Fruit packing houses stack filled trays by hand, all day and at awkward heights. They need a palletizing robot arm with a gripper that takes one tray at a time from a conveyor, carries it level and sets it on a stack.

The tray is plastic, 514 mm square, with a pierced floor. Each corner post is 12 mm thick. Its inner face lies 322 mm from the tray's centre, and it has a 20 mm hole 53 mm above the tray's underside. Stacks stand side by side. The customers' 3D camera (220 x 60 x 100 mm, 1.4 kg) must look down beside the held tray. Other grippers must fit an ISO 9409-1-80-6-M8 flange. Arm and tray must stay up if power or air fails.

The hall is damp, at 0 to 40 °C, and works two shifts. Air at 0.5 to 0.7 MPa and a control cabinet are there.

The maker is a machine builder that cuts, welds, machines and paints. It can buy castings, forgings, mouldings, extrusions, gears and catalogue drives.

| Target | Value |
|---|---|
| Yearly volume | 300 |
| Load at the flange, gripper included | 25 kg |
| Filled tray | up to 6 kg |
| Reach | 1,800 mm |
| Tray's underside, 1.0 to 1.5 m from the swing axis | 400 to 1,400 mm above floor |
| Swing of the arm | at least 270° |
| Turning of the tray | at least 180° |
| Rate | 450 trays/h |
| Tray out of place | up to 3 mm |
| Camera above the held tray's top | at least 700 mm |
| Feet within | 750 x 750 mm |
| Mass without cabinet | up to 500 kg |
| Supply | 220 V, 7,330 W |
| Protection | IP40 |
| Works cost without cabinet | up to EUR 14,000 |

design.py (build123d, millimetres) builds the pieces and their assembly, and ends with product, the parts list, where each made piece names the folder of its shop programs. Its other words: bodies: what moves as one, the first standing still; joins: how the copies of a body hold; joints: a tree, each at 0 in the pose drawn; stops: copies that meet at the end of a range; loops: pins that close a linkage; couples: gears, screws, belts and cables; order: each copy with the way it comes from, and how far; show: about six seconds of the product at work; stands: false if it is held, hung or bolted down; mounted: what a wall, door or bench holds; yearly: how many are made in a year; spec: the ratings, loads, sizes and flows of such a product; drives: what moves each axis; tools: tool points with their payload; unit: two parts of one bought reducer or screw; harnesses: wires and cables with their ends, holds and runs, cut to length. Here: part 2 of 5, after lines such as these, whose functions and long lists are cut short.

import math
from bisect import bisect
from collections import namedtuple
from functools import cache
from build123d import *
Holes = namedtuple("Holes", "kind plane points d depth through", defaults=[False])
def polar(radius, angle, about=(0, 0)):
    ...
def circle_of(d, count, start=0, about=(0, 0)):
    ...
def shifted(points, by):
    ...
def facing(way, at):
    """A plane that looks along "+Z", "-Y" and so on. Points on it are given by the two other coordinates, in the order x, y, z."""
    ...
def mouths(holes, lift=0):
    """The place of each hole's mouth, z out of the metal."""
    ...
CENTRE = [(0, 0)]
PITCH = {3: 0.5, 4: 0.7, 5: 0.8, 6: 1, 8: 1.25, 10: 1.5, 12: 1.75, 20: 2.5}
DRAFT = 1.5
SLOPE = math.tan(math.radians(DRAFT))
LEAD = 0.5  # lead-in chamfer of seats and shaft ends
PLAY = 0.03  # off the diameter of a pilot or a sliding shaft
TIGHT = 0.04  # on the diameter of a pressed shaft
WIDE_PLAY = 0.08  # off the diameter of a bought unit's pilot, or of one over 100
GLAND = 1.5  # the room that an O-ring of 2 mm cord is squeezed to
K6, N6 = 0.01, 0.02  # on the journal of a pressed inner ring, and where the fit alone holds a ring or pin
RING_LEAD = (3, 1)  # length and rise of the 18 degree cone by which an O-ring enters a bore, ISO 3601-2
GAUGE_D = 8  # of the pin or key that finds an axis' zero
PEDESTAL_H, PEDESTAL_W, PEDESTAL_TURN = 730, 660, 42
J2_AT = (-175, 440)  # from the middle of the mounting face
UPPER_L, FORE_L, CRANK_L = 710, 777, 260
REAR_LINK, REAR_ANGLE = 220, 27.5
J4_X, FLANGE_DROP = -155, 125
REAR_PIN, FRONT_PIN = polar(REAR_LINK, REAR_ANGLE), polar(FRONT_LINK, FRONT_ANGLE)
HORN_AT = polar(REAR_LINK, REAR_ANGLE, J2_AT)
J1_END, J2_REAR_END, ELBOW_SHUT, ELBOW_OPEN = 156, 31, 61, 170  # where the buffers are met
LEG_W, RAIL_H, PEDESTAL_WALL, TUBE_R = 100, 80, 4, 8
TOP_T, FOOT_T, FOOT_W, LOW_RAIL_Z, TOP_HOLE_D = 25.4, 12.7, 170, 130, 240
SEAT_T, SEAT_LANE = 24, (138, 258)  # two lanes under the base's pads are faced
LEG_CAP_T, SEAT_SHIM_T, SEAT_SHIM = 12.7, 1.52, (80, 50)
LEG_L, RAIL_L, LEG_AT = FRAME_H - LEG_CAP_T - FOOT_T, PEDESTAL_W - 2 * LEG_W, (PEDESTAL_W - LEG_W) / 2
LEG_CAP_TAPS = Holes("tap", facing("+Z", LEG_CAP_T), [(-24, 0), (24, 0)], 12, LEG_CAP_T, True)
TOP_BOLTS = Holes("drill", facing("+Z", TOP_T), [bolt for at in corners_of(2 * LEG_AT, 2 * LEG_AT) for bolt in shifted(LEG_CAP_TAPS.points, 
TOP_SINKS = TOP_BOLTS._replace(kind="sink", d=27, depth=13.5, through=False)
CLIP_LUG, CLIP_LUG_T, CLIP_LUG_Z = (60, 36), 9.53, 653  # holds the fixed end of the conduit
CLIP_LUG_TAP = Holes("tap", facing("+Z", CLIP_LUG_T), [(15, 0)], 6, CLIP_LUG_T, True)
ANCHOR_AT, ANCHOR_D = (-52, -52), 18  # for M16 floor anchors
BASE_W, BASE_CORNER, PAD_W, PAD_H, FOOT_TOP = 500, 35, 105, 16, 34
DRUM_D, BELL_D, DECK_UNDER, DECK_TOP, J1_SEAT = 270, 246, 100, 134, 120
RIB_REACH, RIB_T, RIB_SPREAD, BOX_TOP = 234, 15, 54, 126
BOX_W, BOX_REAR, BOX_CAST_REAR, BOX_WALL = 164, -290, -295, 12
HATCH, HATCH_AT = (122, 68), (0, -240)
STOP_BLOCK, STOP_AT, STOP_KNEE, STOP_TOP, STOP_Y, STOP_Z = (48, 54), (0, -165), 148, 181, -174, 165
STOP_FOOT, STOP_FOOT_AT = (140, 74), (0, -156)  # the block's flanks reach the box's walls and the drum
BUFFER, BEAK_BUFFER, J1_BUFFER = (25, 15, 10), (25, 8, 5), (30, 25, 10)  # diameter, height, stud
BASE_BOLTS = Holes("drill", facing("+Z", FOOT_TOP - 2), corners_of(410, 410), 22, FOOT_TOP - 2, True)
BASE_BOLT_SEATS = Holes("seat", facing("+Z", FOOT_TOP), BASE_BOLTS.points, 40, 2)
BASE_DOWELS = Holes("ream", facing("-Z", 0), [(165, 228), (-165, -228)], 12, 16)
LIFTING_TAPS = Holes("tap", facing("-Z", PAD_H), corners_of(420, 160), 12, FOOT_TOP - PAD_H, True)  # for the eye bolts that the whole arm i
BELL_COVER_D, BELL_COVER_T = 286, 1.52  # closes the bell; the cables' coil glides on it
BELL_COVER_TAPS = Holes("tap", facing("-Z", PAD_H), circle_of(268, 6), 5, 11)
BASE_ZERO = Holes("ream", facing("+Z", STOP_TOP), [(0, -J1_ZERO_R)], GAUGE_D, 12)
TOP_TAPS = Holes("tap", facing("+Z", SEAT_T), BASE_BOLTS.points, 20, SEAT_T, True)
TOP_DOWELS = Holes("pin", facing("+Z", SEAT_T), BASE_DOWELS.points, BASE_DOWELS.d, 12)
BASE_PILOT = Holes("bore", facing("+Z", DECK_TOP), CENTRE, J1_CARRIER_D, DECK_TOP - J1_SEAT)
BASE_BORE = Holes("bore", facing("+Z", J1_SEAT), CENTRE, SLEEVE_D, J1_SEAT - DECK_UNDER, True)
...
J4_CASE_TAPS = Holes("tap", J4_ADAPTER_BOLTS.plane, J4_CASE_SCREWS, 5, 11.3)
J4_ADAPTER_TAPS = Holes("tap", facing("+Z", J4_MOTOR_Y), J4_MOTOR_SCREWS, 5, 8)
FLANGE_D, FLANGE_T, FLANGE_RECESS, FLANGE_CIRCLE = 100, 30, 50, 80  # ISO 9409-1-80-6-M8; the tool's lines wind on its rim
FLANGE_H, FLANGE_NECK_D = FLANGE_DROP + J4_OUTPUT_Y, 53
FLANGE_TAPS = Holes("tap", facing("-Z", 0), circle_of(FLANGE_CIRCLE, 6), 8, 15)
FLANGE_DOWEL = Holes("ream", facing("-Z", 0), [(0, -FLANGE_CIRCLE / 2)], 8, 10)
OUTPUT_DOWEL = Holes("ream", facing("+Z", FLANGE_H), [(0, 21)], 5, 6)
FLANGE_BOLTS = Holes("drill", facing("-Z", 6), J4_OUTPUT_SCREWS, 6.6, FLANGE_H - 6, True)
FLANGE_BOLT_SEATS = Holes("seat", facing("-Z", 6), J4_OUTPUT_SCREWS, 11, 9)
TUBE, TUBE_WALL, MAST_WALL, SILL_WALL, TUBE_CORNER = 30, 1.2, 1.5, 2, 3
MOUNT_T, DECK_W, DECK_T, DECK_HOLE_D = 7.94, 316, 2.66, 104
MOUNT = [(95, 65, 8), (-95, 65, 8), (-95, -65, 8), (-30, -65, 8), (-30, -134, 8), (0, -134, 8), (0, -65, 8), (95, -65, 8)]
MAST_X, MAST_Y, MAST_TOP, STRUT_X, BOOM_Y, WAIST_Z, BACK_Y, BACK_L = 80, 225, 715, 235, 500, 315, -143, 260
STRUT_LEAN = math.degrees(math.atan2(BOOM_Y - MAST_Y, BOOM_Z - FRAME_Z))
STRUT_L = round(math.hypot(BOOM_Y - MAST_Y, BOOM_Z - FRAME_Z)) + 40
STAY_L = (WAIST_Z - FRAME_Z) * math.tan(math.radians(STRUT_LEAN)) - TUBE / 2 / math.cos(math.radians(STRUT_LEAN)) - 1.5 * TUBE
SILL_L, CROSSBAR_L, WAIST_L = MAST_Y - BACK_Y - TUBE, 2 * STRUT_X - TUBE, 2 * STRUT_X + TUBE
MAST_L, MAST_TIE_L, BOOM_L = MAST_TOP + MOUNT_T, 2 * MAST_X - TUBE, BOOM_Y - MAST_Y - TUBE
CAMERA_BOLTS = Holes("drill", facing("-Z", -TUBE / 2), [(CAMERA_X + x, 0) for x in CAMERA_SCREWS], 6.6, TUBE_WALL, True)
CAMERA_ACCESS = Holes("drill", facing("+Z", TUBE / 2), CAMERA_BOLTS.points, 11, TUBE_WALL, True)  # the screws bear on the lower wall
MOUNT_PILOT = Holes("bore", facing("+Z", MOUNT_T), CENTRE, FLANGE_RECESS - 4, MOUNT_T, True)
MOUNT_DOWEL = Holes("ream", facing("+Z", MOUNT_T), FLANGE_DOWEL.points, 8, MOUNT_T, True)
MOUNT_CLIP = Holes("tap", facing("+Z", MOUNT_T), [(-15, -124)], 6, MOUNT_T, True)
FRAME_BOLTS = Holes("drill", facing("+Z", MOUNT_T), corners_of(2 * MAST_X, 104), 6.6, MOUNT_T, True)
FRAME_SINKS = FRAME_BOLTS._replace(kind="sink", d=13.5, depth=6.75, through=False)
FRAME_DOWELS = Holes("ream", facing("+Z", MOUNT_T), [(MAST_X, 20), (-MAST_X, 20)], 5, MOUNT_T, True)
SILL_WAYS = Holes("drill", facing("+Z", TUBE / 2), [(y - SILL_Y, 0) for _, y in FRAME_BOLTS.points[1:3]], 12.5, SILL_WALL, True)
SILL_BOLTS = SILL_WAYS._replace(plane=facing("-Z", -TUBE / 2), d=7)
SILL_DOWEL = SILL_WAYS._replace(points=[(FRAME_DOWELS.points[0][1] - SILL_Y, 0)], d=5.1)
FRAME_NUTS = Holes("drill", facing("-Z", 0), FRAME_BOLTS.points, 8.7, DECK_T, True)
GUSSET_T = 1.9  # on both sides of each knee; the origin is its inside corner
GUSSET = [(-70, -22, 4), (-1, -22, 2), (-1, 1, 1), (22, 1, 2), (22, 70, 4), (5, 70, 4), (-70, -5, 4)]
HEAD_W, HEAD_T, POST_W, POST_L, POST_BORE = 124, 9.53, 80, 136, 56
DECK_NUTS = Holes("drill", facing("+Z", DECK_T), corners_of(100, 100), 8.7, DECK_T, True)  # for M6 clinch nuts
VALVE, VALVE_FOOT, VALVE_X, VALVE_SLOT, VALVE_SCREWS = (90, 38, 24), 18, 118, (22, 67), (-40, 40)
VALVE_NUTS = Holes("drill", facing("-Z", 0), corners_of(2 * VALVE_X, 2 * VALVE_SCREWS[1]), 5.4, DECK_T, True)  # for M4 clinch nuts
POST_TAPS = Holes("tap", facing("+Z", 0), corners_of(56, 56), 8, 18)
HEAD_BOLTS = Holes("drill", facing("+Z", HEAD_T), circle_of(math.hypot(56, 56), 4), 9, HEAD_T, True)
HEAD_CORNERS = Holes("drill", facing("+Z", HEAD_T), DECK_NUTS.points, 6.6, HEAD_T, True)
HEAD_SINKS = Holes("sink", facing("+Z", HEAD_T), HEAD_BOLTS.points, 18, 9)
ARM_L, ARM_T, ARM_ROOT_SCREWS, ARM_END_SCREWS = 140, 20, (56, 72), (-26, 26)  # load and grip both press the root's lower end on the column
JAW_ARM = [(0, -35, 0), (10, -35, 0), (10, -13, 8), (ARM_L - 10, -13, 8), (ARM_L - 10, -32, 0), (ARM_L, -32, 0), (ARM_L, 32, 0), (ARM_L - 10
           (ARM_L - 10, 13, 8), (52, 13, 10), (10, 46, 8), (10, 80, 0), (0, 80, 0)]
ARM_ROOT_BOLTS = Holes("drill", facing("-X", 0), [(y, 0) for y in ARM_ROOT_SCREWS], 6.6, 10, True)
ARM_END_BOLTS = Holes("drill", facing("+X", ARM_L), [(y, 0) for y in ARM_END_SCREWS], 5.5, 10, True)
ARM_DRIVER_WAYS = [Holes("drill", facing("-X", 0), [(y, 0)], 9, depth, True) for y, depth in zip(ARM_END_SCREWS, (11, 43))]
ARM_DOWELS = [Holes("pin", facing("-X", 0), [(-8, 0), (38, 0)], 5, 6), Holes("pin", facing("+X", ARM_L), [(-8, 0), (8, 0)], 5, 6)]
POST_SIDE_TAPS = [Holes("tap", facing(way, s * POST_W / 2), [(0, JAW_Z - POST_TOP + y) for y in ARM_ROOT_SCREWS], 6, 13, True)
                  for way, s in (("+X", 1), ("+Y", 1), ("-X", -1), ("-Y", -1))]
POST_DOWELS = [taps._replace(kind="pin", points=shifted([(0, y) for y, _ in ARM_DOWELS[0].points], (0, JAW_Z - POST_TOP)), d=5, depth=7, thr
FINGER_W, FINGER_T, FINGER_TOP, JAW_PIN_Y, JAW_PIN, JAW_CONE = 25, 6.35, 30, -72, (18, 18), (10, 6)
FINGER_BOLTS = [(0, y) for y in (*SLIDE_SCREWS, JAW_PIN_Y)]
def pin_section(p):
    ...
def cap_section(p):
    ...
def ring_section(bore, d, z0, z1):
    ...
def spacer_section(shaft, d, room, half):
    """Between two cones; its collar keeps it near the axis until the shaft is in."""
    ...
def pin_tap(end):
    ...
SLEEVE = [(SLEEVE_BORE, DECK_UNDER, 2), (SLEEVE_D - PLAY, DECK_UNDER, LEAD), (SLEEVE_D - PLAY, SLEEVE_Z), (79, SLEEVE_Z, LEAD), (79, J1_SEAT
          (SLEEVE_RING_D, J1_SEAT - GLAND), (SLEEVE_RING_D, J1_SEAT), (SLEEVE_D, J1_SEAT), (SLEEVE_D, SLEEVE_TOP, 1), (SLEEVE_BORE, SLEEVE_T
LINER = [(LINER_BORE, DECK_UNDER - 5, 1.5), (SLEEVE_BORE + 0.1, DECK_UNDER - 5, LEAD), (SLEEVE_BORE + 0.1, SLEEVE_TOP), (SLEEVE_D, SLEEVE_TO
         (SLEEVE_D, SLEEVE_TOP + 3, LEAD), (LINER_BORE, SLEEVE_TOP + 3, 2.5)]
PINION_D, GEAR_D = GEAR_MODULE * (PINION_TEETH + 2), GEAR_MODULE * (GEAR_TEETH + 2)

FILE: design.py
PINION_JOURNAL = (PINION_BEARING[0] + K6, PINION_BEARING_Z - PINION_Z, PINION_BEARING_Z + PINION_BEARING[2] - PINION_Z)
PINION = [(11, 0), (PINION_D, 0, LEAD), (PINION_D, PINION_W, LEAD), (49, PINION_W), (49, PINION_JOURNAL[1], LEAD), PINION_JOURNAL[:2], PINION_JOURNAL[::2],
          (PINION_HUB_D, PINION_JOURNAL[2] + 2), (PINION_HUB_D, PINION_L, 1), (MOTOR_SHAFT, PINION_L, LEAD),
          (MOTOR_SHAFT, PINION_SEAT), (6.6, PINION_SEAT), (6.6, 60), (11, 60)]
CENTRE_GEAR = ring_section(CENTRE_BEARING[0], GEAR_D, 0, GEAR_W)
ADAPTER = [(RV_PILOT_D + 2 * RING_LEAD[1], RV_FLANGE_TOP), (RV_FLANGE_D, RV_FLANGE_TOP, 1), (RV_FLANGE_D, ADAPTER_RIM, 2), (ADAPTER_BOSS_D, ADAPTER_RIM), (ADAPTER_BOSS_D, ADAPTER_FACE, 2),
           (MOTOR_PILOT, ADAPTER_FACE, LEAD), (MOTOR_PILOT, ADAPTER_FACE - 6), (INPUT_SEAL[1], ADAPTER_FACE - 6, LEAD), (INPUT_SEAL[1], ADAPTER_ROOF + 2),
           (46, ADAPTER_ROOF + 2), (46, ADAPTER_ROOF), (134, ADAPTER_ROOF), (134, 143), (RV_PILOT_D, 143), (RV_PILOT_D, RV_FLANGE_TOP + RING_LEAD[0])]
# The reducers locate both hubs. The needle bearing between them has a plain inner ring, free to slide a millimetre each way.
# With J3's torque uncapped, up to 51 kN of the drive rod's force would come back through it: 2.9 kN m on the flange, which nine 12.9 screws at 30 kN keep shut to 4 kN m
FOOT_BEARING_Z, FOOT_JOURNAL, FOOT_RACE, FOOT_NECK_D = UPPER_HUB_IN + FOOT_SEAT.depth - FOOT_BEARING[2], FOOT_BEARING[0] + N6, 58, 56
FOOT_SHAFT = [(0, FOOT_FACE), (CRANK_BORE.d - WIDE_PLAY, FOOT_FACE, LEAD), (CRANK_BORE.d - WIDE_PLAY, FOOT_FACE + FOOT_FLANGE_T, LEAD), (FOOT_NECK_D, FOOT_FACE + FOOT_FLANGE_T, 3),
              (FOOT_NECK_D, FOOT_BEARING_Z, LEAD), (FOOT_JOURNAL, FOOT_BEARING_Z), (FOOT_JOURNAL, FOOT_BEARING_Z + FOOT_BEARING[2], 1), (0, FOOT_BEARING_Z + FOOT_BEARING[2])]
ELBOW_END = ELBOW_STACK + ELBOW_NUT[1] + 1
ELBOW_JOURNAL = ELBOW_BEARING[0] - 0.02  # g6
ELBOW_SHAFT = [(0, -ELBOW_END), (ELBOW_JOURNAL, -ELBOW_END, 1.5), (ELBOW_JOURNAL, ELBOW_STACK), (48, ELBOW_STACK, LEAD), (48, ELBOW_END, 1), (0, ELBOW_END)]
ELBOW_KEY_HOLES = Holes("drill", facing("+Z", ELBOW_END), circle_of(30, 2), 6, 7)  # for a pin spanner
# Preload of the tapered bearings: the gap between the seated cones is gauged before the outer seals go in. The upper arm's fork then takes a shim of 0.3 to 1.2
# under each cone, and the forearm's hub and nose each one of the spacers, which are turned SPACER_STOCK long and ground to lengths 0.04 apart
SPACER_STOCK = 0.8
INNER_SPACER = ring_section(ELBOW_BEARING[0] + 0.1, FORK_SEAL[0], HUB_CONE_Z + ELBOW_BEARING[2], ELBOW_CONE_Z - SHIM[2])
HUB_SPACER = spacer_section(ELBOW_BEARING[0], FORK_SEAL[0], ELBOW_BORE.d, HUB_CONE_Z)
WRIST_CONE_Z = WRIST_PIVOT.grip - WRIST_BEARING[2]
WRIST_SPACER = spacer_section(WRIST_BEARING[0], WRIST_PIVOT.collar, NOSE_BORE.d, WRIST_CONE_Z)
OUTER_SPACER = ring_section(ELBOW_BEARING[0] + 0.1, ELBOW_SEAL[0], ELBOW_CONE_Z + ELBOW_BEARING[2], TRIANGLE_BOSS_Z)
ELBOW_CAP = [(61, -3), (TRIANGLE_SEATS[0].d - 0.1, -3, LEAD), (TRIANGLE_SEATS[0].d - 0.1, 0), (ELBOW_CAP_D, 0, LEAD),
             (ELBOW_CAP_D, ELBOW_CAP_T, LEAD), (0, ELBOW_CAP_T), (0, 7.5), (61, 7.5)]
STUB_FACE, STUB_END = REAR_ROD_Z - CHEEK_FACE, CAP_GAP - EYE_BEARING[2] / 2
STUB_PIN = [(0, STUB_END), (EYE_BEARING[0], STUB_END, 1), (EYE_BEARING[0], 8), (25, 8, LEAD), (25, 11), (32, 11, LEAD), (32, STUB_FACE, LEAD),
            (STUB_D + TIGHT, STUB_FACE), (STUB_D + TIGHT, STUB_FACE + 25, 1), (0, STUB_FACE + 25)]
EYE_CAP_TOP = 18
EYE_CAP = [(9, 8), (25, 8, LEAD), (25, 13), (48, 13, LEAD), (48, EYE_CAP_TOP, 1), (9, EYE_CAP_TOP)]
# At the triangle the cap's screw lies under a cover with four screws
EYE_COVER_Z, EYE_COVER_T, UPPER_EYE_SEAT = 22, 3.04, 13
UPPER_EYE_CAP = EYE_CAP[:4] + [(48, EYE_COVER_Z, LEAD), (15, EYE_COVER_Z), (15, UPPER_EYE_SEAT), (9, UPPER_EYE_SEAT)]
EYE_COVER_TAPS = Holes("tap", facing("+Z", EYE_COVER_Z), TIE_PIVOT.screws, 4, EYE_COVER_Z - UPPER_EYE_SEAT, True)
J4_SEAL_Y = J4_ROOF + 1.5
J4_ADAPTER = [(J4_SPIGOT[0], J4_ADAPTER_Y, LEAD), (J4_FLANGE_D, J4_ADAPTER_Y, LEAD), (J4_FLANGE_D, J4_SEAT, LEAD), (J4_PILOT_D - PLAY, J4_SEAT), (J4_PILOT_D - PLAY, J4_MOTOR_Y, LEAD),
              (J4_MOTOR_PILOT, J4_MOTOR_Y, LEAD), (J4_MOTOR_PILOT, J4_SEAL_Y + J4_SEAL[2]), (J4_SEAL[1], J4_SEAL_Y + J4_SEAL[2], LEAD), (J4_SEAL[1], J4_SEAL_Y), (20, J4_SEAL_Y), (20, J4_ROOF),
              (50, J4_ROOF), (50, J4_ADAPTER_Y + J4_SPIGOT[1] + 0.5), (J4_SPIGOT[0], J4_ADAPTER_Y + J4_SPIGOT[1] + 0.5)]
TOOL_FLANGE = [(FLANGE_RECESS, 0, LEAD), (FLANGE_D, 0, 1), (FLANGE_D, FLANGE_T, 1), (FLANGE_NECK_D, FLANGE_T), (FLANGE_NECK_D, FLANGE_H, LEAD),
               (J4_OUTPUT_PILOT - PLAY, FLANGE_H), (J4_OUTPUT_PILOT - PLAY, FLANGE_H + 3, LEAD), (8, FLANGE_H + 3), (8, 6), (FLANGE_RECESS, 6)]
CENTRING_RING = [(36, -6, LEAD), (MOUNT_PILOT.d - PLAY, -6, LEAD), (MOUNT_PILOT.d - PLAY, 0), (FLANGE_RECESS - PLAY, 0), (FLANGE_RECESS - PLAY, 5.8, LEAD), (36, 5.8, LEAD)]
JAW_PIN_SECTION = [(0, 0), (JAW_PIN[0], 0, LEAD), (JAW_PIN[0], JAW_PIN[1] - JAW_CONE[1]), (JAW_CONE[0], JAW_PIN[1]), (0, JAW_PIN[1])]
JAW_PIN_TAP = Holes("tap", facing("-Z", 0), CENTRE, 5, 10)


# ---- Features that many pieces share. Those that return nothing work on the part being built.
def outline(corners):
    """A polygon of (x, y, radius)."""
    with BuildSketch() as sketch:
        Polygon(*[c[:2] for c in corners], align=None)
        for x, y, *radius in corners:
            if any(radius):
                fillet(sketch.vertices().sort_by_distance((x, y, 0))[0], radius[0])
    return sketch.sketch


def disc(d, *points):
    with BuildSketch() as sketch:
        with Locations(*(points or CENTRE)):
            Circle(d / 2)
    return sketch.sketch


def oblong(length, width, radius, *points):
    with BuildSketch() as sketch:
        with Locations(*(points or CENTRE)):
            RectangleRounded(length, width, radius)
    return sketch.sketch


def slot(width, start, end):
    with BuildSketch() as sketch:
        SlotCenterPoint((Vector(start) + Vector(end)) / 2, end, width)
    return sketch.sketch


def prism(sketch, z0, z1, plane=Plane.XY, mode=Mode.ADD):
    extrude(plane.offset(z0) * sketch, z1 - z0, dir=plane.z_dir, mode=mode)


def drawn(sketch, z0, z1, edge=0, plane=Plane.XY):
    """A cast prism that narrows by the draft from z0 to z1, where its edge is rounded."""
    with BuildPart() as part:
        extrude(sketch, abs(z1 - z0), taper=DRAFT)
        if edge:
            fillet(part.edges().group_by(Axis.Z)[-1], edge)
    return plane.offset(z0) * (part.part if z1 > z0 else part.part.mirror(Plane.XY))


def blend(part, level, radius):
    """Fillets the inside corners of a casting that lie at one height."""
    fillet(part.edges().filter_by(Plane.XY).filter_by_position(Axis.Z, level - 0.01, level + 0.01).filter_by(lambda edge: edge.is_interior), radius)


def chamfered(section):
    """A turned section as (radius, z), with its chamfers worked out."""
    corners, points = [Vector(c[0] / 2, c[1]) for c in section], []
    for k, corner in enumerate(corners):
        sides = (corners[k - 1], corners[(k + 1) % len(corners)])
        points += [corner + (side - corner).normalized() * section[k][2] for side in sides] if len(section[k]) > 2 else [corner]
    return [(p.X, p.Y) for p in points]


def turned(section, *holes):
    with BuildPart() as part:
        with BuildSketch(Plane.XZ):
            Polygon(*chamfered(section), align=None)
        revolve(axis=Axis.Z)
        cut(*holes)
    return part.part


def hole_section(h):
    point = lambda d, z: [(0, z - 0.18 * d), (d, z)]
    if h.kind == "sink":
        return [(0, -h.depth), (h.d, 0), (0, 0)]
    if h.kind == "bore":
        return [(0, -h.depth), (h.d, -h.depth), (h.d, -LEAD), (h.d + 2 * LEAD, 0), (0, 0)]
    if h.through or h.kind in ("seat", "recess"):
        floor = [(0, -h.depth)]
    elif h.kind in ("drill", "pin"):
        floor = point(h.d, -h.depth)[:1]
    else:
        core, beyond = pilot_of(h)
        floor = point(core, -h.depth - beyond) + [(core, -h.depth)]
    return floor + [(h.d, -h.depth), (h.d, 0), (0, 0)]


def pilot_of(h):
    """The drill that goes before a tap or a reamer, and how much deeper it goes."""
    return (round(h.d - PITCH[h.d] + 0.01, 1), 2 * PITCH[h.d]) if h.kind == "tap" else (h.d - 0.3, 1)


def cut(*sets):
    tools = [mouth * tool for holes in sets for tool in [turned(hole_section(holes))] for mouth in mouths(holes)]
    if tools:
        add(tools, mode=Mode.SUBTRACT)


def limb(rows, corner, parting=0, steps=28):
    """A smooth body through rows, of rounded box section, with draft to both sides of the parting."""
    xs = [row[0] for row in rows]
    rates = [[(v - u) / (b[0] - a[0]) for u, v in zip(a, b)] for a, b in zip(rows, rows[1:])]
    slopes = [rates[0], *([2 * p * q / (p + q) if p * q > 0 else 0 for p, q in zip(a, b)] for a, b in zip(rates, rates[1:])), rates[-1]]
    sections = []
    for step in range(steps + 1):
        x = xs[0] + (xs[-1] - xs[0]) * step / steps
        k = min(bisect(xs, x), len(xs) - 1) - 1
        h = xs[k + 1] - xs[k]
        t = (x - xs[k]) / h
        _, y0, y1, z0, z1 = [(1 + 2 * t) * (1 - t) ** 2 * a + t * (1 - t) ** 2 * h * p + t * t * (3 - 2 * t) * b + t * t * (t - 1) * h * q
                             for a, b, p, q in zip(rows[k], rows[k + 1], slopes[k], slopes[k + 1])]
        low, high = SLOPE * (parting - z0), SLOPE * (z1 - parting)
        box = [(y0, parting), (y0 + low, z0, corner), (y1 - low, z0, corner), (y1, parting), (y1 - high, z1, corner), (y0 + high, z1, corner)]
        sections.append(Plane.YZ.offset(x) * outline(box))
    with BuildPart() as part:
        loft(sections)
    return part.part


def gear_outline(teeth):
    """Involute teeth at 20 degrees, the first on +x."""
    pitch, pressure = GEAR_MODULE * teeth / 2, math.radians(20)
    base, root, tip = pitch * math.cos(pressure), pitch - 1.25 * GEAR_MODULE, pitch + GEAR_MODULE + 0.1
    involute = lambda r: math.tan(a := math.acos(min(base / r, 1))) - a
    half = lambda r: math.degrees((math.pi * GEAR_MODULE / 2 - BACKLASH) / (2 * pitch) + involute(pitch) - involute(r))
    with BuildSketch() as sketch:
        with BuildLine():
            for k in range(teeth):
                mid = 360 * k / teeth
                for side in (-1, 1):
                    ThreePointArc(*[polar(r, mid + side * half(r)) for r in (root, pitch, tip)])
                Line(polar(tip, mid - half(tip)), polar(tip, mid + half(tip)))
                Line(polar(root, mid + half(root)), polar(root, mid + 360 / teeth - half(root)))
        make_face()
    return sketch.sketch


def box_tube(length, width=TUBE, height=TUBE, wall=TUBE_WALL, corner=TUBE_CORNER):
    """Along x, about its middle."""
    with BuildPart() as part:
        with BuildSketch(Plane.YZ):
            RectangleRounded(width, height, corner)
            RectangleRounded(width - 2 * wall, height - 2 * wall, corner - wall, mode=Mode.SUBTRACT)
        extrude(amount=length / 2, both=True)
    return part.part


def plate(blank, thickness, openings=(), holes=()):
    with BuildPart() as part:
        with BuildSketch():
            add(blank)
            for opening in openings:
                add(opening, mode=Mode.SUBTRACT)
        extrude(amount=thickness)
        cut(*holes)
    return part.part


# ---- Pedestal
def make_pedestal_leg():
    return box_tube(LEG_L, LEG_W, LEG_W, PEDESTAL_WALL, TUBE_R)


def make_pedestal_rail():
    return box_tube(RAIL_L, LEG_W, RAIL_H, PEDESTAL_WALL, TUBE_R)


def make_pedestal_foot():
    return plate(oblong(FOOT_W, FOOT_W, TUBE_R), FOOT_T, [disc(ANCHOR_D, ANCHOR_AT)])


def make_leg_cap():
    return plate(oblong(LEG_W, LEG_W, TUBE_R), LEG_CAP_T, holes=[LEG_CAP_TAPS])


def make_seat_shim():
    return plate(oblong(*SEAT_SHIM, TUBE_R), SEAT_SHIM_T, [disc(TOP_BOLTS.d, *LEG_CAP_TAPS.points)])


def make_pedestal_top():
    with BuildPart() as part:
        add(plate(oblong(PEDESTAL_W, PEDESTAL_W, TUBE_R), TOP_T, [disc(TOP_HOLE_D)]))
        with BuildSketch(Plane.XY.offset(SEAT_T)), GridLocations(0, sum(SEAT_LANE), 1, 2):
            Rectangle(PEDESTAL_W, SEAT_LANE[1] - SEAT_LANE[0])
        extrude(amount=TOP_T, mode=Mode.SUBTRACT)
        cut(TOP_TAPS, TOP_DOWELS, TOP_BOLTS, TOP_SINKS)
    return part.part


def make_clip_lug():
    return plate(oblong(*CLIP_LUG, 3), CLIP_LUG_T, holes=[CLIP_LUG_TAP])


# ---- Base
@cache
def base_skin():
    half, short = BASE_W / 2, BASE_W / 2 - BASE_CORNER
    foot = [(BOX_W / 2, BOX_CAST_REAR, 0), (BOX_W / 2, -half, 10), (short, -half, 15), (half, -short, 15), (half, short, 15), (short, half, 15),
            (-short, half, 15), (-half, short, 15), (-half, -short, 15), (-short, -half, 15), (-BOX_W / 2, -half, 10), (-BOX_W / 2, BOX_CAST_REAR, 0)]
    inner, outer = half - PAD_W, half - 2
    pad = [(inner, inner, 25), (outer, inner, 8), (outer, short - 1, 15), (short - 1, outer, 15), (inner, outer, 8)]
    box = [(-BOX_W / 2, BOX_CAST_REAR), (BOX_W / 2, BOX_CAST_REAR), (BOX_W / 2, 0), (-BOX_W / 2, 0)]
    with BuildPart() as rib:
        prism(oblong(RIB_REACH - 86, RIB_T + 14, 7, ((RIB_REACH + 100) / 2, 0)), FOOT_TOP - 1, FOOT_TOP)
        add(drawn(oblong(RIB_REACH - 100, RIB_T, 7, ((RIB_REACH + 100) / 2, 0)), FOOT_TOP, BOX_TOP - 3, 3))
        blend(rib, FOOT_TOP, 5)
    with BuildPart() as part:
        add(drawn(outline(foot), FOOT_TOP, PAD_H))
        add(drawn(disc(DRUM_D), FOOT_TOP, DECK_TOP))
        blend(part, FOOT_TOP, 8)
        add(drawn(outline(box), FOOT_TOP, BOX_TOP))
        blend(part, BOX_TOP, 3)
        loft([Plane.XY.offset(BOX_TOP) * oblong(*STOP_FOOT, 4, STOP_FOOT_AT), Plane.XY.offset(STOP_KNEE) * oblong(*STOP_BLOCK, 3, STOP_AT)])
        add(drawn(oblong(*STOP_BLOCK, 3, STOP_AT), STOP_KNEE, STOP_TOP))
        corner_pad = drawn(outline(pad), PAD_H, 0)
        with PolarLocations(0, 4):
            add(corner_pad)
        with PolarLocations(0, 4, 45), Locations((0, -RIB_SPREAD / 2), (0, RIB_SPREAD / 2)):
            add(rib.part)
    return part.part


@cache
def base_core():
    with BuildPart() as part:
        add(drawn(disc(BELL_D), -20, DECK_UNDER, 10))
        prism(oblong(BOX_W - 3 * BOX_WALL, BOX_TOP - BOX_WALL - FOOT_TOP - 2, 6, (0, (BOX_TOP - BOX_WALL + FOOT_TOP - 2) / 2)), 100, 40 - BOX_REAR, Plane.XZ)
        add(drawn(oblong(*HATCH, 8, HATCH_AT), BOX_TOP - 20, BOX_TOP + 25))
    return part.part


def stop_taps():
    """Square to the drafted ends of the J1 stop block."""
    x = STOP_BLOCK[0] / 2 - SLOPE * (STOP_Z - STOP_KNEE)
    return [Holes("tap", Plane((s * x, STOP_Y, STOP_Z), x_dir=(0, 1, 0), z_dir=(s, 0, SLOPE)), CENTRE, 6, 12) for s in (1, -1)]


def make_base():
    with BuildPart() as part:
        add(base_skin())
        split(bisect_by=facing("+Y", BOX_REAR))
        add(base_core(), mode=Mode.SUBTRACT)
        cut(BASE_PILOT, SLEEVE_SEAT, BASE_BORE, CARRIER_BOLTS, BASE_BOLT_SEATS, BASE_BOLTS, BASE_DOWELS, LID_TAPS, PLATE_TAPS, BRIDGE_TAPS, EARTH_TAPS, *stop_taps())
        cut(CARRIER_DOWEL, BASE_ZERO, LIFTING_TAPS, BELL_COVER_TAPS, DRAIN_RING, DRAIN_SEAT, DRAIN_OUT)
        cut(DRAIN_DOWN, DRAIN_TAP)
    return part.part


def make_connector_plate():
    return plate(oblong(*PLATE, 4), PLATE_T, [oblong(*SOCKET_CUTOUT, 3, *SOCKETS_AT), disc(5.5, *[(x, z - PLATE_Z) for x, z in PLATE_TAPS.points])], [SOCKET_TAPS])


def make_bell_cover():
    return plate(disc(BELL_COVER_D), BELL_COVER_T, [disc(5.5, *BELL_COVER_TAPS.points)])


def make_box_lid():
    screws = shifted(LID_TAPS.points, (0, -HATCH_AT[1]))
    return plate(oblong(*LID, 4), SHEET_T, [disc(5.5, *screws), disc(3.4, *shifted(HOLDER_SCREWS, HOLDER_AT))], [STANDOFF_HOLES])


def bridge_slots(y):
    """A slot for the cable tie on each side of a lane."""
    step = BRIDGE_LANES[1] - BRIDGE_LANES[0]
    return oblong(BRIDGE_SLOT[1], BRIDGE_SLOT[0], 1, *[(BRIDGE_LANES[0] + step * (k - 0.5), y) for k in range(len(BRIDGE_LANES) + 1)])


def make_tie_bridge():
    t, h, leg = SHEET_T, BRIDGE_H, BRIDGE_LEG
    with BuildPart() as part:
        prism(outline([(-BRIDGE_FOOT, 0), (t / 2, 0, 2 * t), (t / 2, h - t, t), (leg, h - t), (leg, h), (-t / 2, h, 2 * t), (-t / 2, t, t), (-BRIDGE_FOOT, t)]), -BRIDGE_W / 2, BRIDGE_W / 2, Plane.YZ)
        prism(disc(5.5, *BRIDGE_SCREWS), 0, t, mode=Mode.SUBTRACT)
        prism(bridge_slots(leg - 10), h - t, h, mode=Mode.SUBTRACT)
    return part.part


def make_cell_holder():
    """Two troughs that the lid closes. A slit runs over each cell and down both ends, for its tabs and leads."""
    cells, half = [(-CELL_PITCH / 2, 0), (CELL_PITCH / 2, 0)], (CELL_L + CELL_PLAY) / 2
    with BuildPart() as part:
        prism(oblong(*HOLDER[:2], 3), 0, HOLDER[2])
        prism(oblong(CELL_D + CELL_PLAY, 2 * (CELL_D + CELL_PAD[2]), CELL_D / 2, *cells), -half, half, Plane.XZ, Mode.SUBTRACT)
        prism(oblong(5, HOLDER[1] + 4, 1, *cells), CELL_D / 2 - 1, HOLDER[2], mode=Mode.SUBTRACT)
        prism(disc(2.3, *HOLDER_SCREWS), 0, HOLDER[2], mode=Mode.SUBTRACT)
    return part.part


def make_battery_board():
    return plate(oblong(*BOARD[:2], 2), BOARD[2], [disc(3.2, *BOARD_SCREWS)])


def make_cable_sleeve():
    return turned(SLEEVE)


def make_sleeve_liner():
    """Covers the sleeve's bore and its upper rim."""
    return turned(LINER)

# ---- Turret
@cache
def turret_skin():
    with BuildPart() as part:
        with BuildSketch(Plane.XY.offset(FLOOR_UNDER)) as floor:
            Circle(FLOOR_D / 2)
            add(oblong(-FLOOR_NOSE, FLOOR_W, 12, (FLOOR_NOSE / 2, 0)))
            add(disc(COLUMN_D + 16, J1_MOTOR_AT))
        extrude(amount=FLOOR_TOP - FLOOR_UNDER)
        fillet(part.edges().group_by(Axis.Z)[-1], 4)
        add(turned([(0, FLOOR_TOP), (DOME_D + 10, FLOOR_TOP), (DOME_D - 6, DOME_TOP), (NECK_D + 8, DOME_TOP), (NECK_D - 6, NECK_TOP), (0, NECK_TOP)]))
        prism(disc(COLUMN_D, J1_MOTOR_AT), FLOOR_TOP, J1_MOTOR_Z)
        prism(oblong(MOTOR_PAD, MOTOR_PAD, 14, J1_MOTOR_AT), J1_MOTOR_Z - MOTOR_PAD_T, J1_MOTOR_Z)
        for side, shape in ((1, NEAR_CHEEK), (-1, FAR_CHEEK)):
            add(drawn(outline(shape), side * CHEEK_IN, side * CHEEK_OUT, 4, Plane.XZ))
            add(drawn(disc(RV_FLANGE_D + 1, J2_AT), side * (CHEEK_OUT - 8), side * CHEEK_FACE, 0, Plane.XZ))
            add(drawn(outline(CHEEK_WINDOW), side * (CHEEK_OUT + 1), side * (CHEEK_IN - 1), 0, Plane.XZ), mode=Mode.SUBTRACT)
        add(drawn(disc(STUB_BOSS_D - 10, HORN_AT), CHEEK_OUT - 8, CHEEK_FACE, 0, Plane.XZ))
        prism(oblong(*CHEEK_PAD, 4, *CHEEK_PADS), CHEEK_PAD_TOP - 5, CHEEK_PAD_TOP)
        prism(outline(FRONT_WEB), -CHEEK_IN - 2, CHEEK_IN + 2, Plane.XZ)
        prism(outline(STOP_HORN), -CHEEK_OUT + 8, -STOP_HORN_IN, Plane.XZ)
        prism(outline(REAR_HORN), -CHEEK_IN - 2, -STOP_HORN_IN, Plane.XZ)
        prism(outline(J1_LUG), J1_LUG_TIP, FLOOR_UNDER)
        blend(part, FLOOR_UNDER, 4)
        prism(disc(PINION_ROOM_D, J1_MOTOR_AT), PINION_ROOM_Z, J1_MOTOR_Z, mode=Mode.SUBTRACT)
        for level in (FLOOR_TOP, DOME_TOP):
            blend(part, level, 2)
        prism(oblong(*BEAK_RAMP, 5, (BEAK_BUFFER[0] / 2 + 1 - BEAK_RAMP[0] / 2, 0)), 0, 15, BEAK_STOP.plane, Mode.SUBTRACT)
    return part.part


def make_turret():
    with BuildPart() as part:
        add(turret_skin())
        cut(GEAR_ROOM, CENTRE_SEAT, CENTRE_RELIEF, SEAL_SEAT, J1_CASE_TAPS, J1_MOTOR_PILOT, J1_MOTOR_TAPS, J1_GREASE, BEAK_STOP, J2_STOP,
            REAR_STOP, COLUMN_SEAT, TURRET_ZERO, TURRET_LIFTING, *CHEEK_BORES, *CHEEK_TAPS, *CHEEK_TIES, *CHEEK_CLIPS, CHEEK_ZERO, HORN_BORE)
        add(turned([(0, FLOOR_UNDER), (GEAR_ROOM.d + 2 * RING_LEAD[1], FLOOR_UNDER), (GEAR_ROOM.d, FLOOR_UNDER + RING_LEAD[0]), (0, FLOOR_UNDER + RING_LEAD[0])]), mode=Mode.SUBTRACT)
        block(GAUGE_D, CHEEK_FACE, GAUGE_D, (J2_AT[0] + J2_ZERO_AT[0], -CHEEK_FACE / 2, J2_AT[1] + J2_ZERO_AT[1]), Mode.SUBTRACT)
    return part.part


def make_j1_pinion():
    with BuildPart() as part:
        add(turned(PINION))
        prism(gear_outline(PINION_TEETH), 0, PINION_L, mode=Mode.INTERSECT)
        with BuildSketch(Plane.XY.offset(PINION_L)):
            SlotCenterPoint((KEYWAY_TO / 2, 0), (KEYWAY_TO, 0), KEY[0])
        extrude(amount=-KEYWAY_DEEP, mode=Mode.SUBTRACT)
    return part.part


def make_centre_gear():
    with BuildPart() as part:
        add(turned(CENTRE_GEAR, GEAR_BOLTS, GEAR_BOLT_SEATS))
        prism(gear_outline(GEAR_TEETH), 0, GEAR_W, mode=Mode.INTERSECT)
    return part.part


def make_motor_adapter():
    return turned(ADAPTER, ADAPTER_BOLTS, ADAPTER_TAPS, ADAPTER_GREASE)


# ---- Upper arm and crank
@cache
def upper_arm_skin():
    with BuildPart() as part:
        add(limb(UPPER_ROWS, 9, UPPER_PARTING))
        add(drawn(slot(J2_LUG_D, *J2_LUG), 20, 1 - HUB_FACE, 3))
        fillet(part.edges(Select.NEW), J2_LUG_BLEND)
        add(drawn(outline([(-20, -120), (320, -120), (320, ROD_RELIEF + 2), (-20, ROD_RELIEF + 2)]), -HUB_FACE, UPPER_HUB_IN, RELIEF_BLEND), mode=Mode.SUBTRACT)
        for end in (UPPER_HUB_IN, HUB_FACE):
            add(drawn(disc(UPPER_HUB_D), UPPER_PARTING, end))
        for end in (-HUB_FACE, HUB_FACE):
            add(drawn(disc(ELBOW_BOSS_D, (UPPER_L, 0)), UPPER_PARTING, end))
        add(drawn(disc(HUB_POCKET_D), HUB_FACE, HUB_POCKET_FLOOR - 4, 8), mode=Mode.SUBTRACT)
    return part.part


@cache
def upper_arm_core():
    with BuildPart() as part:
        add(limb(UPPER_ROOM, 6, UPPER_PARTING - 10, 20))
        add(limb(UPPER_FOOT_ROOM, 7, UPPER_PARTING + 9, 6))
        prism(disc(3 * FORK_GAP, FORK_WAY_AT) - oblong(*FORK_WAY, FORK_WAY_AT), FORK_WEB_X, UPPER_L, Plane.YZ, Mode.SUBTRACT)
        for side in (-1, 1):
            add(drawn(outline(FORK_SLOT), UPPER_PARTING, side * FORK_GAP))
            add(drawn(disc(TAIL_POCKET_D, TAIL_POCKET_AT), UPPER_PARTING, side * TAIL_POCKET_HALF))
        bow = oblong(*(size + 2 * TIE_BAR_T for size in TIE_BAR_EYE), 14, TIE_BAR_AT) - oblong(*TIE_BAR_EYE, 5, TIE_BAR_AT)
        for side in (-1, 1):
            add(drawn(bow, TIE_BAR_Z, TIE_BAR_Z + side * TIE_BAR_T / 2), mode=Mode.SUBTRACT)
        prism(oblong(*UPPER_HATCH, UPPER_HATCH_AT), -5, 75, Plane.XZ)
        for at in UPPER_WINDOWS:
            for side in (-1, 1):
                add(drawn(disc(UPPER_WINDOW_D, at), side * 20, side * 80))
    return part.part


def make_upper_arm():
    with BuildPart() as part:
        add(upper_arm_skin())
        add(upper_arm_core(), mode=Mode.SUBTRACT)
        cut(HUB_PILOTS[0], HUB_TAPS[0], FOOT_SEAT, FOOT_RELIEF, *ELBOW_SEATS, *FORK_SEAL_SEATS, UPPER_TIE_SEATS, UPPER_TIES, ELBOW_STOP_SEAT, ELBOW_STOP, *ELBOW_NIPPLES)
        cut(HUB_DOWELS[0], UPPER_ZERO, UPPER_EARTH, GUIDE_SEAT, GUIDE_TAP, *ELBOW_GREASE_WAYS)
        prism(disc(HUB_GROOVE[1]) - disc(HUB_GROOVE[0]), RV_FACE - GLAND, RV_FACE, mode=Mode.SUBTRACT)
    return part.part


@cache
def crank_skin():
    with BuildPart() as part:
        for end in (CRANK_WEB_OUT, -HUB_FACE):
            add(drawn(outline(CRANK_WEB), CRANK_IN, end, 2))
        prism(outline(CRANK_PLAN), -CRANK_HUB_D, CRANK_HUB_D, Plane.XZ, Mode.INTERSECT)
        add(drawn(disc(CRANK_HUB_D), CRANK_IN, -HUB_FACE))
        add(drawn(outline(CRANK_EAR), CRANK_IN, EAR_OUT, 2))
        add(drawn(disc(HUB_POCKET_D), -HUB_FACE, -HUB_POCKET_FLOOR, 8), mode=Mode.SUBTRACT)
        for side in (-1, 1):
            add(drawn(outline(CRANK_FORK), CRANK_IN, side * CRANK_FORK_OUT, 3))
            add(drawn(disc(DRIVE_LUG_D, (CRANK_L, 0)), side * EYE_GAP, side * DRIVE_PIVOT.half))
    return part.part


@cache
def crank_core():
    return drawn(outline(CRANK_SLOT), -EYE_GAP, EYE_GAP)


def make_crank():
    with BuildPart() as part:
        add(crank_skin())
        add(crank_core(), mode=Mode.SUBTRACT)
        cut(HUB_PILOTS[1], HUB_TAPS[1], HUB_DOWELS[1], CRANK_ZERO, EAR_STOP, CRANK_BORE, FOOT_TAPS, *CRANK_PIN_HOLES)
        prism(disc(HUB_GROOVE[1]) - disc(HUB_GROOVE[0]), -RV_FACE, GLAND - RV_FACE, mode=Mode.SUBTRACT)
    return part.part


def make_foot_shaft():
    return turned(FOOT_SHAFT, FOOT_BOLTS, FOOT_BOLT_SEATS)


# ---- Forearm and elbow
@cache
def forearm_skin():
    with BuildPart() as part:
        add(limb(FORE_ROWS, 9))
        for side in (-1, 1):
            add(drawn(disc(PIN_DISH_D, PIN_DISH_AT), side * FORE_HUB, 0), mode=Mode.SUBTRACT)
        for d, x, half in ((DRIVE_LUG_D, -CRANK_L, TAIL_PIVOT.half), (FORE_HUB_D, 0, FORE_HUB), (NOSE_BOSS_D, FORE_L, NOSE_HALF)):
            for side in (-1, 1):
                add(drawn(disc(d, (x, 0)), 0, side * half))
        add(drawn(Pos(ELBOW_PEG) * Rot(0, 0, ELBOW_OPEN) * oblong(*ELBOW_PEG_SIZE, 10), -10, ELBOW_PEG_END, 3))
    return part.part


@cache
def forearm_core():
    with BuildPart() as part:
        add(limb(FORE_ROOM, 5))
        prism(oblong(24, 40, 4, (0, -50)), -FORE_HUB, 0, mode=Mode.SUBTRACT)
        for wall in (outline(FORE_RIM), Pos(0, FORE_WALL + 1) * outline(EYE_DISH), disc(WRIST_DISH_D + 2 * FORE_WALL, WRIST_DISH_AT)):
            prism(wall, -FORE_HUB, FORE_HUB, mode=Mode.SUBTRACT)
        prism(oblong(*FORE_HATCH, (FORE_HATCH_AT[0], 0)), -70, -10, Plane.XZ)
        prism(disc(FORE_HUB_D + 1), -FORE_HUB, FORE_HUB, mode=Mode.SUBTRACT)
        for side in (-1, 1):
            add(drawn(outline(TAIL_SLOT), 0, side * EYE_GAP, 4))
            for dish in (outline(EYE_DISH), disc(WRIST_DISH_D, WRIST_DISH_AT)):
                add(drawn(dish, 0, side * EYE_GAP, 4))
        prism(disc(NOSE_HATCH_D, NOSE_HATCH_AT), 15, 75, Plane.XZ)
        for at, d in FORE_WINDOWS:
            add(drawn(disc(d, at), 15, 60))
        for at, d in (FORE_FAR_WINDOW, TAIL_WINDOW):
            add(drawn(disc(d, at), -15, -60))
    return part.part


def make_forearm():
    with BuildPart() as part:
        add(forearm_skin())
        add(forearm_core(), mode=Mode.SUBTRACT)
        cut(*FORE_HUB_SEATS, ELBOW_BORE, *NOSE_SEATS, NOSE_BORE, *TAIL_PIN_HOLES, *FORE_TIE_SEATS, *FORE_TIES, FORE_INNER_TIE, FORE_EARTH, NOSE_NIPPLE, HUB_PORT)
        cut(NOSE_GREASE_WAY, HUB_GREASE_WAY)
    return part.part


def triangle_wedge(half_outline):
    """The room between the two bent faces of the frames, inside or outside."""
    along = Vector(*polar(1, REAR_ANGLE))
    with BuildPart() as part:
        prism(outline(half_outline + [(n, -w, r) for n, w, r in reversed(half_outline)]), -150, 320, Plane((0, 0, 0), x_dir=(-along.Y, along.X, 0), z_dir=along))
    return part.part


@cache
def triangle_skin():
    with BuildPart() as part:
        for side, (frame, window) in zip((1, -1), TRIANGLE_FRAMES):
            add(drawn(outline(frame), side * 38, side * 108))
            add(drawn(outline(window), side * 109, side * 37), mode=Mode.SUBTRACT)
        add(triangle_wedge(TRIANGLE_OUTSIDE), mode=Mode.INTERSECT)
        for side in (1, -1):
            add(drawn(disc(TRIANGLE_HUB_D), side * (TRIANGLE_IN - 2), side * TRIANGLE_FACE))
            add(drawn(disc(TIE_BOSS_D, FRONT_PIN), side * 38, side * TIE_PIVOT.half))
        add(drawn(disc(STUB_BOSS_D, REAR_PIN), TRIANGLE_IN - 2, CHEEK_FACE))
        add(triangle_wedge(TRIANGLE_INSIDE), mode=Mode.SUBTRACT)
        for side in (1, -1):
            add(drawn(disc(TRIANGLE_BOSS_D), side * TRIANGLE_IN, side * TRIANGLE_BOSS_Z))
    return part.part


def triangle_half(side):
    return triangle_skin().solids().sort_by(Axis.Z)[side > 0]


def elbow_keyway():
    block(ELBOW_KEYWAY_TO, ELBOW_KEY[0], 2 * TRIANGLE_FACE, (ELBOW_KEYWAY_TO / 2, 0, 0), Mode.SUBTRACT)


def make_triangle():
    with BuildPart() as part:
        add(triangle_half(1))
        cut(TRIANGLE_SEATS[0], TRIANGLE_BORES[0], TRIANGLE_TAPS[0], TRIANGLE_STUB, *FRONT_PIN_HOLES[:2])
        elbow_keyway()
    return part.part


def make_triangle_stay():
    with BuildPart() as part:
        add(triangle_half(-1))
        cut(TRIANGLE_SEATS[1], TRIANGLE_BORES[1], TRIANGLE_TAPS[1], *FRONT_PIN_HOLES[::2])
        elbow_keyway()
    return part.part


def make_elbow_key():
    width, height, length = ELBOW_KEY
    with BuildPart() as part:
        prism(slot(width, (0, (width - length) / 2), (0, (length - width) / 2)), ELBOW_KEY_FLOOR, ELBOW_KEY_FLOOR + height, Plane.YZ)
    return part.part


def make_elbow_shaft():
    with BuildPart() as part:
        add(turned(ELBOW_SHAFT, ELBOW_KEY_HOLES))
        add([Pos(0, 0, side * ELBOW_KEY_Z) * make_elbow_key() for side in (1, -1)], mode=Mode.SUBTRACT)
    return part.part


def make_hub_spacer():
    return turned(HUB_SPACER)


def make_inner_spacer():
    return turned(INNER_SPACER)


def make_outer_spacer():
    return turned(OUTER_SPACER)


def make_elbow_cap():
    return turned(ELBOW_CAP, ELBOW_CAP_BOLTS, ELBOW_CAP_SEATS)


# ---- Rods and their pins
def eye_outline():
    with BuildSketch() as sketch:
        Circle(EYE_D / 2)
        Rectangle(EYE_SHANK, EYE_W, align=(Align.MIN, Align.CENTER))
        fillet(sketch.vertices().filter_by_position(Axis.X, 1, EYE_D / 2), EYE_BLEND)
    return sketch.sketch


def make_rod_eye():
    with BuildPart() as part:
        prism(eye_outline(), -EYE_W / 2, EYE_W / 2)
        fillet(part.edges().filter_by(Plane.XY), EYE_ROUND)
        cut(EYE_SEAT, EYE_MOUTH, EYE_SOCKET)
        prism(disc(CIRCLIP_GROOVE[0]), EYE_BEARING[2] / 2, EYE_BEARING[2] / 2 + CIRCLIP_GROOVE[1], mode=Mode.SUBTRACT)
    return part.part


def drive_rod_outline():
    with BuildSketch() as sketch:
        add(disc(DRIVE_EYE_D, *DRIVE_SEATS.points))
        Rectangle(UPPER_L, DRIVE_ROD_W, align=(Align.MIN, Align.CENTER))
        fillet(sketch.vertices().filter_by_position(Axis.X, 1, UPPER_L - 1), DRIVE_BLEND)
    return sketch.sketch


def make_drive_rod():
    with BuildPart() as part:
        prism(drive_rod_outline(), -DRIVE_ROD_T / 2, DRIVE_ROD_T / 2)
        fillet(part.edges().filter_by(Plane.XY), DRIVE_ROUND)
        cut(DRIVE_SEATS)
    return part.part


def rod_tube(length):
    with BuildPart() as part:
        with BuildSketch(Plane.YZ.offset(ROD_START)):
            Circle(ROD_D / 2)
            Circle(ROD_D / 2 - ROD_WALL, mode=Mode.SUBTRACT)
        extrude(amount=length - 2 * ROD_START)
    return part.part


def make_rear_rod_tube():
    return rod_tube(UPPER_L)


def make_front_rod_tube():
    return rod_tube(FORE_L)


def flange_bolts(pivot):
    return Holes("drill", facing("+Z", pivot.half + PIN_FLANGE_T), pivot.screws, 4.5, PIN_FLANGE_T, True)


def flanged_pin(pivot):
    return turned(pin_section(pivot), pin_tap(pivot.short - pivot.half), flange_bolts(pivot))


def make_drive_pin():
    return flanged_pin(DRIVE_PIVOT)


def make_drive_pin_cap():
    return turned(cap_section(DRIVE_PIVOT))


def make_tail_pin():
    return flanged_pin(TAIL_PIVOT)


def make_tail_pin_cap():
    return turned(cap_section(TAIL_PIVOT))


def make_tie_pin():
    return flanged_pin(TIE_PIVOT)


def make_tie_pin_cap():
    return turned(cap_section(TIE_PIVOT))


def make_stub_pin():
    return turned(STUB_PIN, pin_tap(STUB_END))


def make_eye_cap():
    return turned(EYE_CAP)


def make_upper_eye_cap():
    return turned(UPPER_EYE_CAP, EYE_COVER_TAPS)


def make_eye_cover():
    return plate(disc(TIE_PIVOT.flange), EYE_COVER_T, [disc(4.5, *EYE_COVER_TAPS.points)])

# ---- Wrist
@cache
def wrist_skin():
    upright = Plane((J4_X, 0, 0), x_dir=(1, 0, 0), z_dir=(0, 1, 0))
    with BuildPart() as part:
        for side in (1, -1):
            add(drawn(outline(WRIST_PLATE), side * WRIST_IN, side * WRIST_OUT, 4))
            add(drawn(outline(WRIST_WINDOW), side * (WRIST_OUT + 1), side * (WRIST_IN - 1)), mode=Mode.SUBTRACT)
            add(drawn(disc(WRIST_PIVOT.flange + 4), side * WRIST_IN, side * WRIST_PIVOT.half))
            add(drawn(disc(TIE_BOSS_D, FRONT_PIN), side * WRIST_IN, side * TIE_PIVOT.half))
        add(upright * turned([(0, WRIST_UNDER), (WRIST_NOSE_D, WRIST_UNDER), (WRIST_NOSE_D, WRIST_NOSE_TOP, 5), (0, WRIST_NOSE_TOP)]))
        prism(outline(WRIST_FLOOR), -WRIST_IN - 4, WRIST_IN + 4)
    return part.part


def make_wrist_housing():
    with BuildPart() as part:
        add(wrist_skin())
        cut(J4_ROOM, J4_BORE, J4_THROAT, J4_TAPS, WRIST_CLIP, WRIST_TIE, *WRIST_PIN_HOLES, *FRONT_PIN_HOLES)
        cut(*J4_PORT_WAYS)
        block(20, 2 * J4_NOTCH_DEEP, GAUGE_D, (J4_X - J4_NOTCH_R, WRIST_UNDER, 0), Mode.SUBTRACT)
    return part.part


def make_wrist_shaft():
    return flanged_pin(WRIST_PIVOT)


def make_wrist_cap():
    return turned(cap_section(WRIST_PIVOT))


def make_wrist_spacer():
    return turned(WRIST_SPACER)


def make_j4_adapter():
    with BuildPart() as part:
        add(turned(J4_ADAPTER, J4_ADAPTER_BOLTS, J4_ADAPTER_SEATS, J4_ADAPTER_TAPS, J4_CASE_TAPS, *J4_PORTS))
        cut(*J4_GREASE_WAYS)
        prism(disc(J4_GROOVE[1]) - disc(J4_GROOVE[0]), J4_ADAPTER_Y, J4_ADAPTER_Y + GLAND, mode=Mode.SUBTRACT)
    return part.part


def make_tool_flange():
    with BuildPart() as part:
        add(turned(TOOL_FLANGE, FLANGE_TAPS, FLANGE_DOWEL, OUTPUT_DOWEL, FLANGE_BOLTS, FLANGE_BOLT_SEATS))
        prism(slot(GAUGE_D, (0, J4_NOTCH_R - 4), (0, FLANGE_D)), FLANGE_T - J4_NOTCH_DEEP, FLANGE_T, mode=Mode.SUBTRACT)
    return part.part


# ---- Gripper
def make_centring_ring():
    return turned(CENTRING_RING)


def make_mounting_plate():
    return plate(outline(MOUNT), MOUNT_T, [disc(9, *FLANGE_TAPS.points)], [MOUNT_PILOT, MOUNT_DOWEL, MOUNT_CLIP, FRAME_BOLTS, FRAME_SINKS, FRAME_DOWELS])


def make_deck_plate():
    return plate(oblong(DECK_W, DECK_W, 10), DECK_T, [disc(DECK_HOLE_D), oblong(*VALVE_SLOT, 4, (VALVE_X, 0), (-VALVE_X, 0))], [DECK_NUTS, FRAME_NUTS, VALVE_NUTS])


def make_frame_sill():
    with BuildPart() as part:
        add(box_tube(SILL_L, wall=SILL_WALL))
        cut(SILL_WAYS, SILL_BOLTS, SILL_DOWEL)
    return part.part


def make_knee_gusset():
    return plate(outline(GUSSET), GUSSET_T)


def make_back_bar():
    return box_tube(BACK_L)


def make_bottom_bar():
    return box_tube(CROSSBAR_L)


def make_camera_bar():
    with BuildPart() as part:
        add(box_tube(CROSSBAR_L))
        cut(CAMERA_BOLTS, CAMERA_ACCESS)
    return part.part


def make_waist_bar():
    return box_tube(WAIST_L)


def make_mast():
    return box_tube(MAST_L, wall=MAST_WALL)


def make_mast_tie():
    return box_tube(MAST_TIE_L)


def make_boom():
    return box_tube(BOOM_L)


def make_strut():
    return box_tube(STRUT_L)


def make_waist_stay():
    with BuildPart() as part:
        add(Pos(STAY_L, 0, 0) * box_tube(2 * STAY_L))
        split(bisect_by=Plane((STAY_L, 0, 0), z_dir=(-1, 0, math.tan(math.radians(STRUT_LEAN)))))
    return part.part


def make_column_plate():
    return plate(oblong(HEAD_W, HEAD_W, 8), HEAD_T, holes=[HEAD_CORNERS, HEAD_BOLTS, HEAD_SINKS])


def column_section():
    """An extrusion with two grooves in each face."""
    with BuildSketch() as sketch:
        RectangleRounded(POST_W, POST_W, 4)
        Circle(POST_BORE / 2, mode=Mode.SUBTRACT)
        with PolarLocations(POST_W / 2, 4), Locations((0, -POST_W / 4), (0, POST_W / 4)):
            Rectangle(8, 6, mode=Mode.SUBTRACT)
    return sketch.sketch


def make_gripper_column():
    with BuildPart() as part:
        prism(column_section(), -POST_L, 0)
        cut(POST_TAPS, *POST_SIDE_TAPS, *POST_DOWELS)
    return part.part


def make_jaw_arm():
    with BuildPart() as part:
        prism(outline(JAW_ARM), -ARM_T / 2, ARM_T / 2)
        cut(ARM_ROOT_BOLTS, ARM_END_BOLTS, *ARM_DRIVER_WAYS, *ARM_DOWELS)
    return part.part


def make_finger():
    """It narrows to the pin and ends flush with it, to pass between the fruit."""
    half, tip = FINGER_W / 2, JAW_PIN[0] / 2
    side = [(tip, JAW_PIN_Y - tip, tip - 1), (half, -FINGER_TOP, 20), (half, FINGER_TOP, 6)]
    return plate(outline(side + [(-x, y, r) for x, y, r in reversed(side)]), FINGER_T, [disc(5.5, *FINGER_BOLTS)])


def make_jaw_pin():
    return turned(JAW_PIN_SECTION, JAW_PIN_TAP)


# ---- Standard parts and bought units, to their catalogue sizes
CAP_HEADS = {3: (5.5, 2.5), 4: (7, 3), 5: (8.5, 4), 6: (10, 5), 8: (13, 6), 12: (18, 10), 20: (30, 17)}
SCREWS = {"Base bolt": (20, 60), "Carrier bolt": (12, 40), "J1 case screw": (8, 30), "Gear screw": (6, 16), "Pinion screw": (6, 30), "Input gear screw": (6, 25),
          "Motor screw": (8, 30), "Hub bolt": (12, 100), "Adapter screw": (8, 60), "Box screw": (5, 10), "Plate screw": (5, 12), "Socket screw": (4, 8), "Board screw": (3, 6),
          "Elbow cap screw": (5, 16), "Pin flange screw": (4, 12), "Pin end screw": (8, 20), "Eye cap screw": (8, 25), "J4 motor screw": (5, 12),
          "J4 case screw": (5, 20), "Tool flange screw": (6, 25), "Clip screw": (6, 12), "Gripper screw": (8, 20), "Camera screw": (6, 12),
          "Valve screw": (4, 25), "Column plate screw": (6, 20), "Jaw arm screw": (6, 20), "Cylinder screw": (5, 20), "Finger screw": (5, 12),
          "Earth screw": (5, 20), "Bonding screw": (5, 8), "Foot shaft screw": (8, 20), "Upper eye screw": (8, 20), "Eye cover screw": (4, 10), "J4 adapter screw": (4, 20), "J4 shaft screw": (5, 12)}


@cache
def cap_screw(d, length):
    head, key = CAP_HEADS[d]
    with BuildPart() as part:
        add(turned([(0, -length), (d, -length, LEAD), (d, 0), (head, 0), (head, d, d / 10), (0, d)]))
        with BuildSketch(Plane.XY.offset(d)):
            RegularPolygon(key / 2, 6, major_radius=False)
        extrude(amount=-0.55 * d, mode=Mode.SUBTRACT)
    return part.part
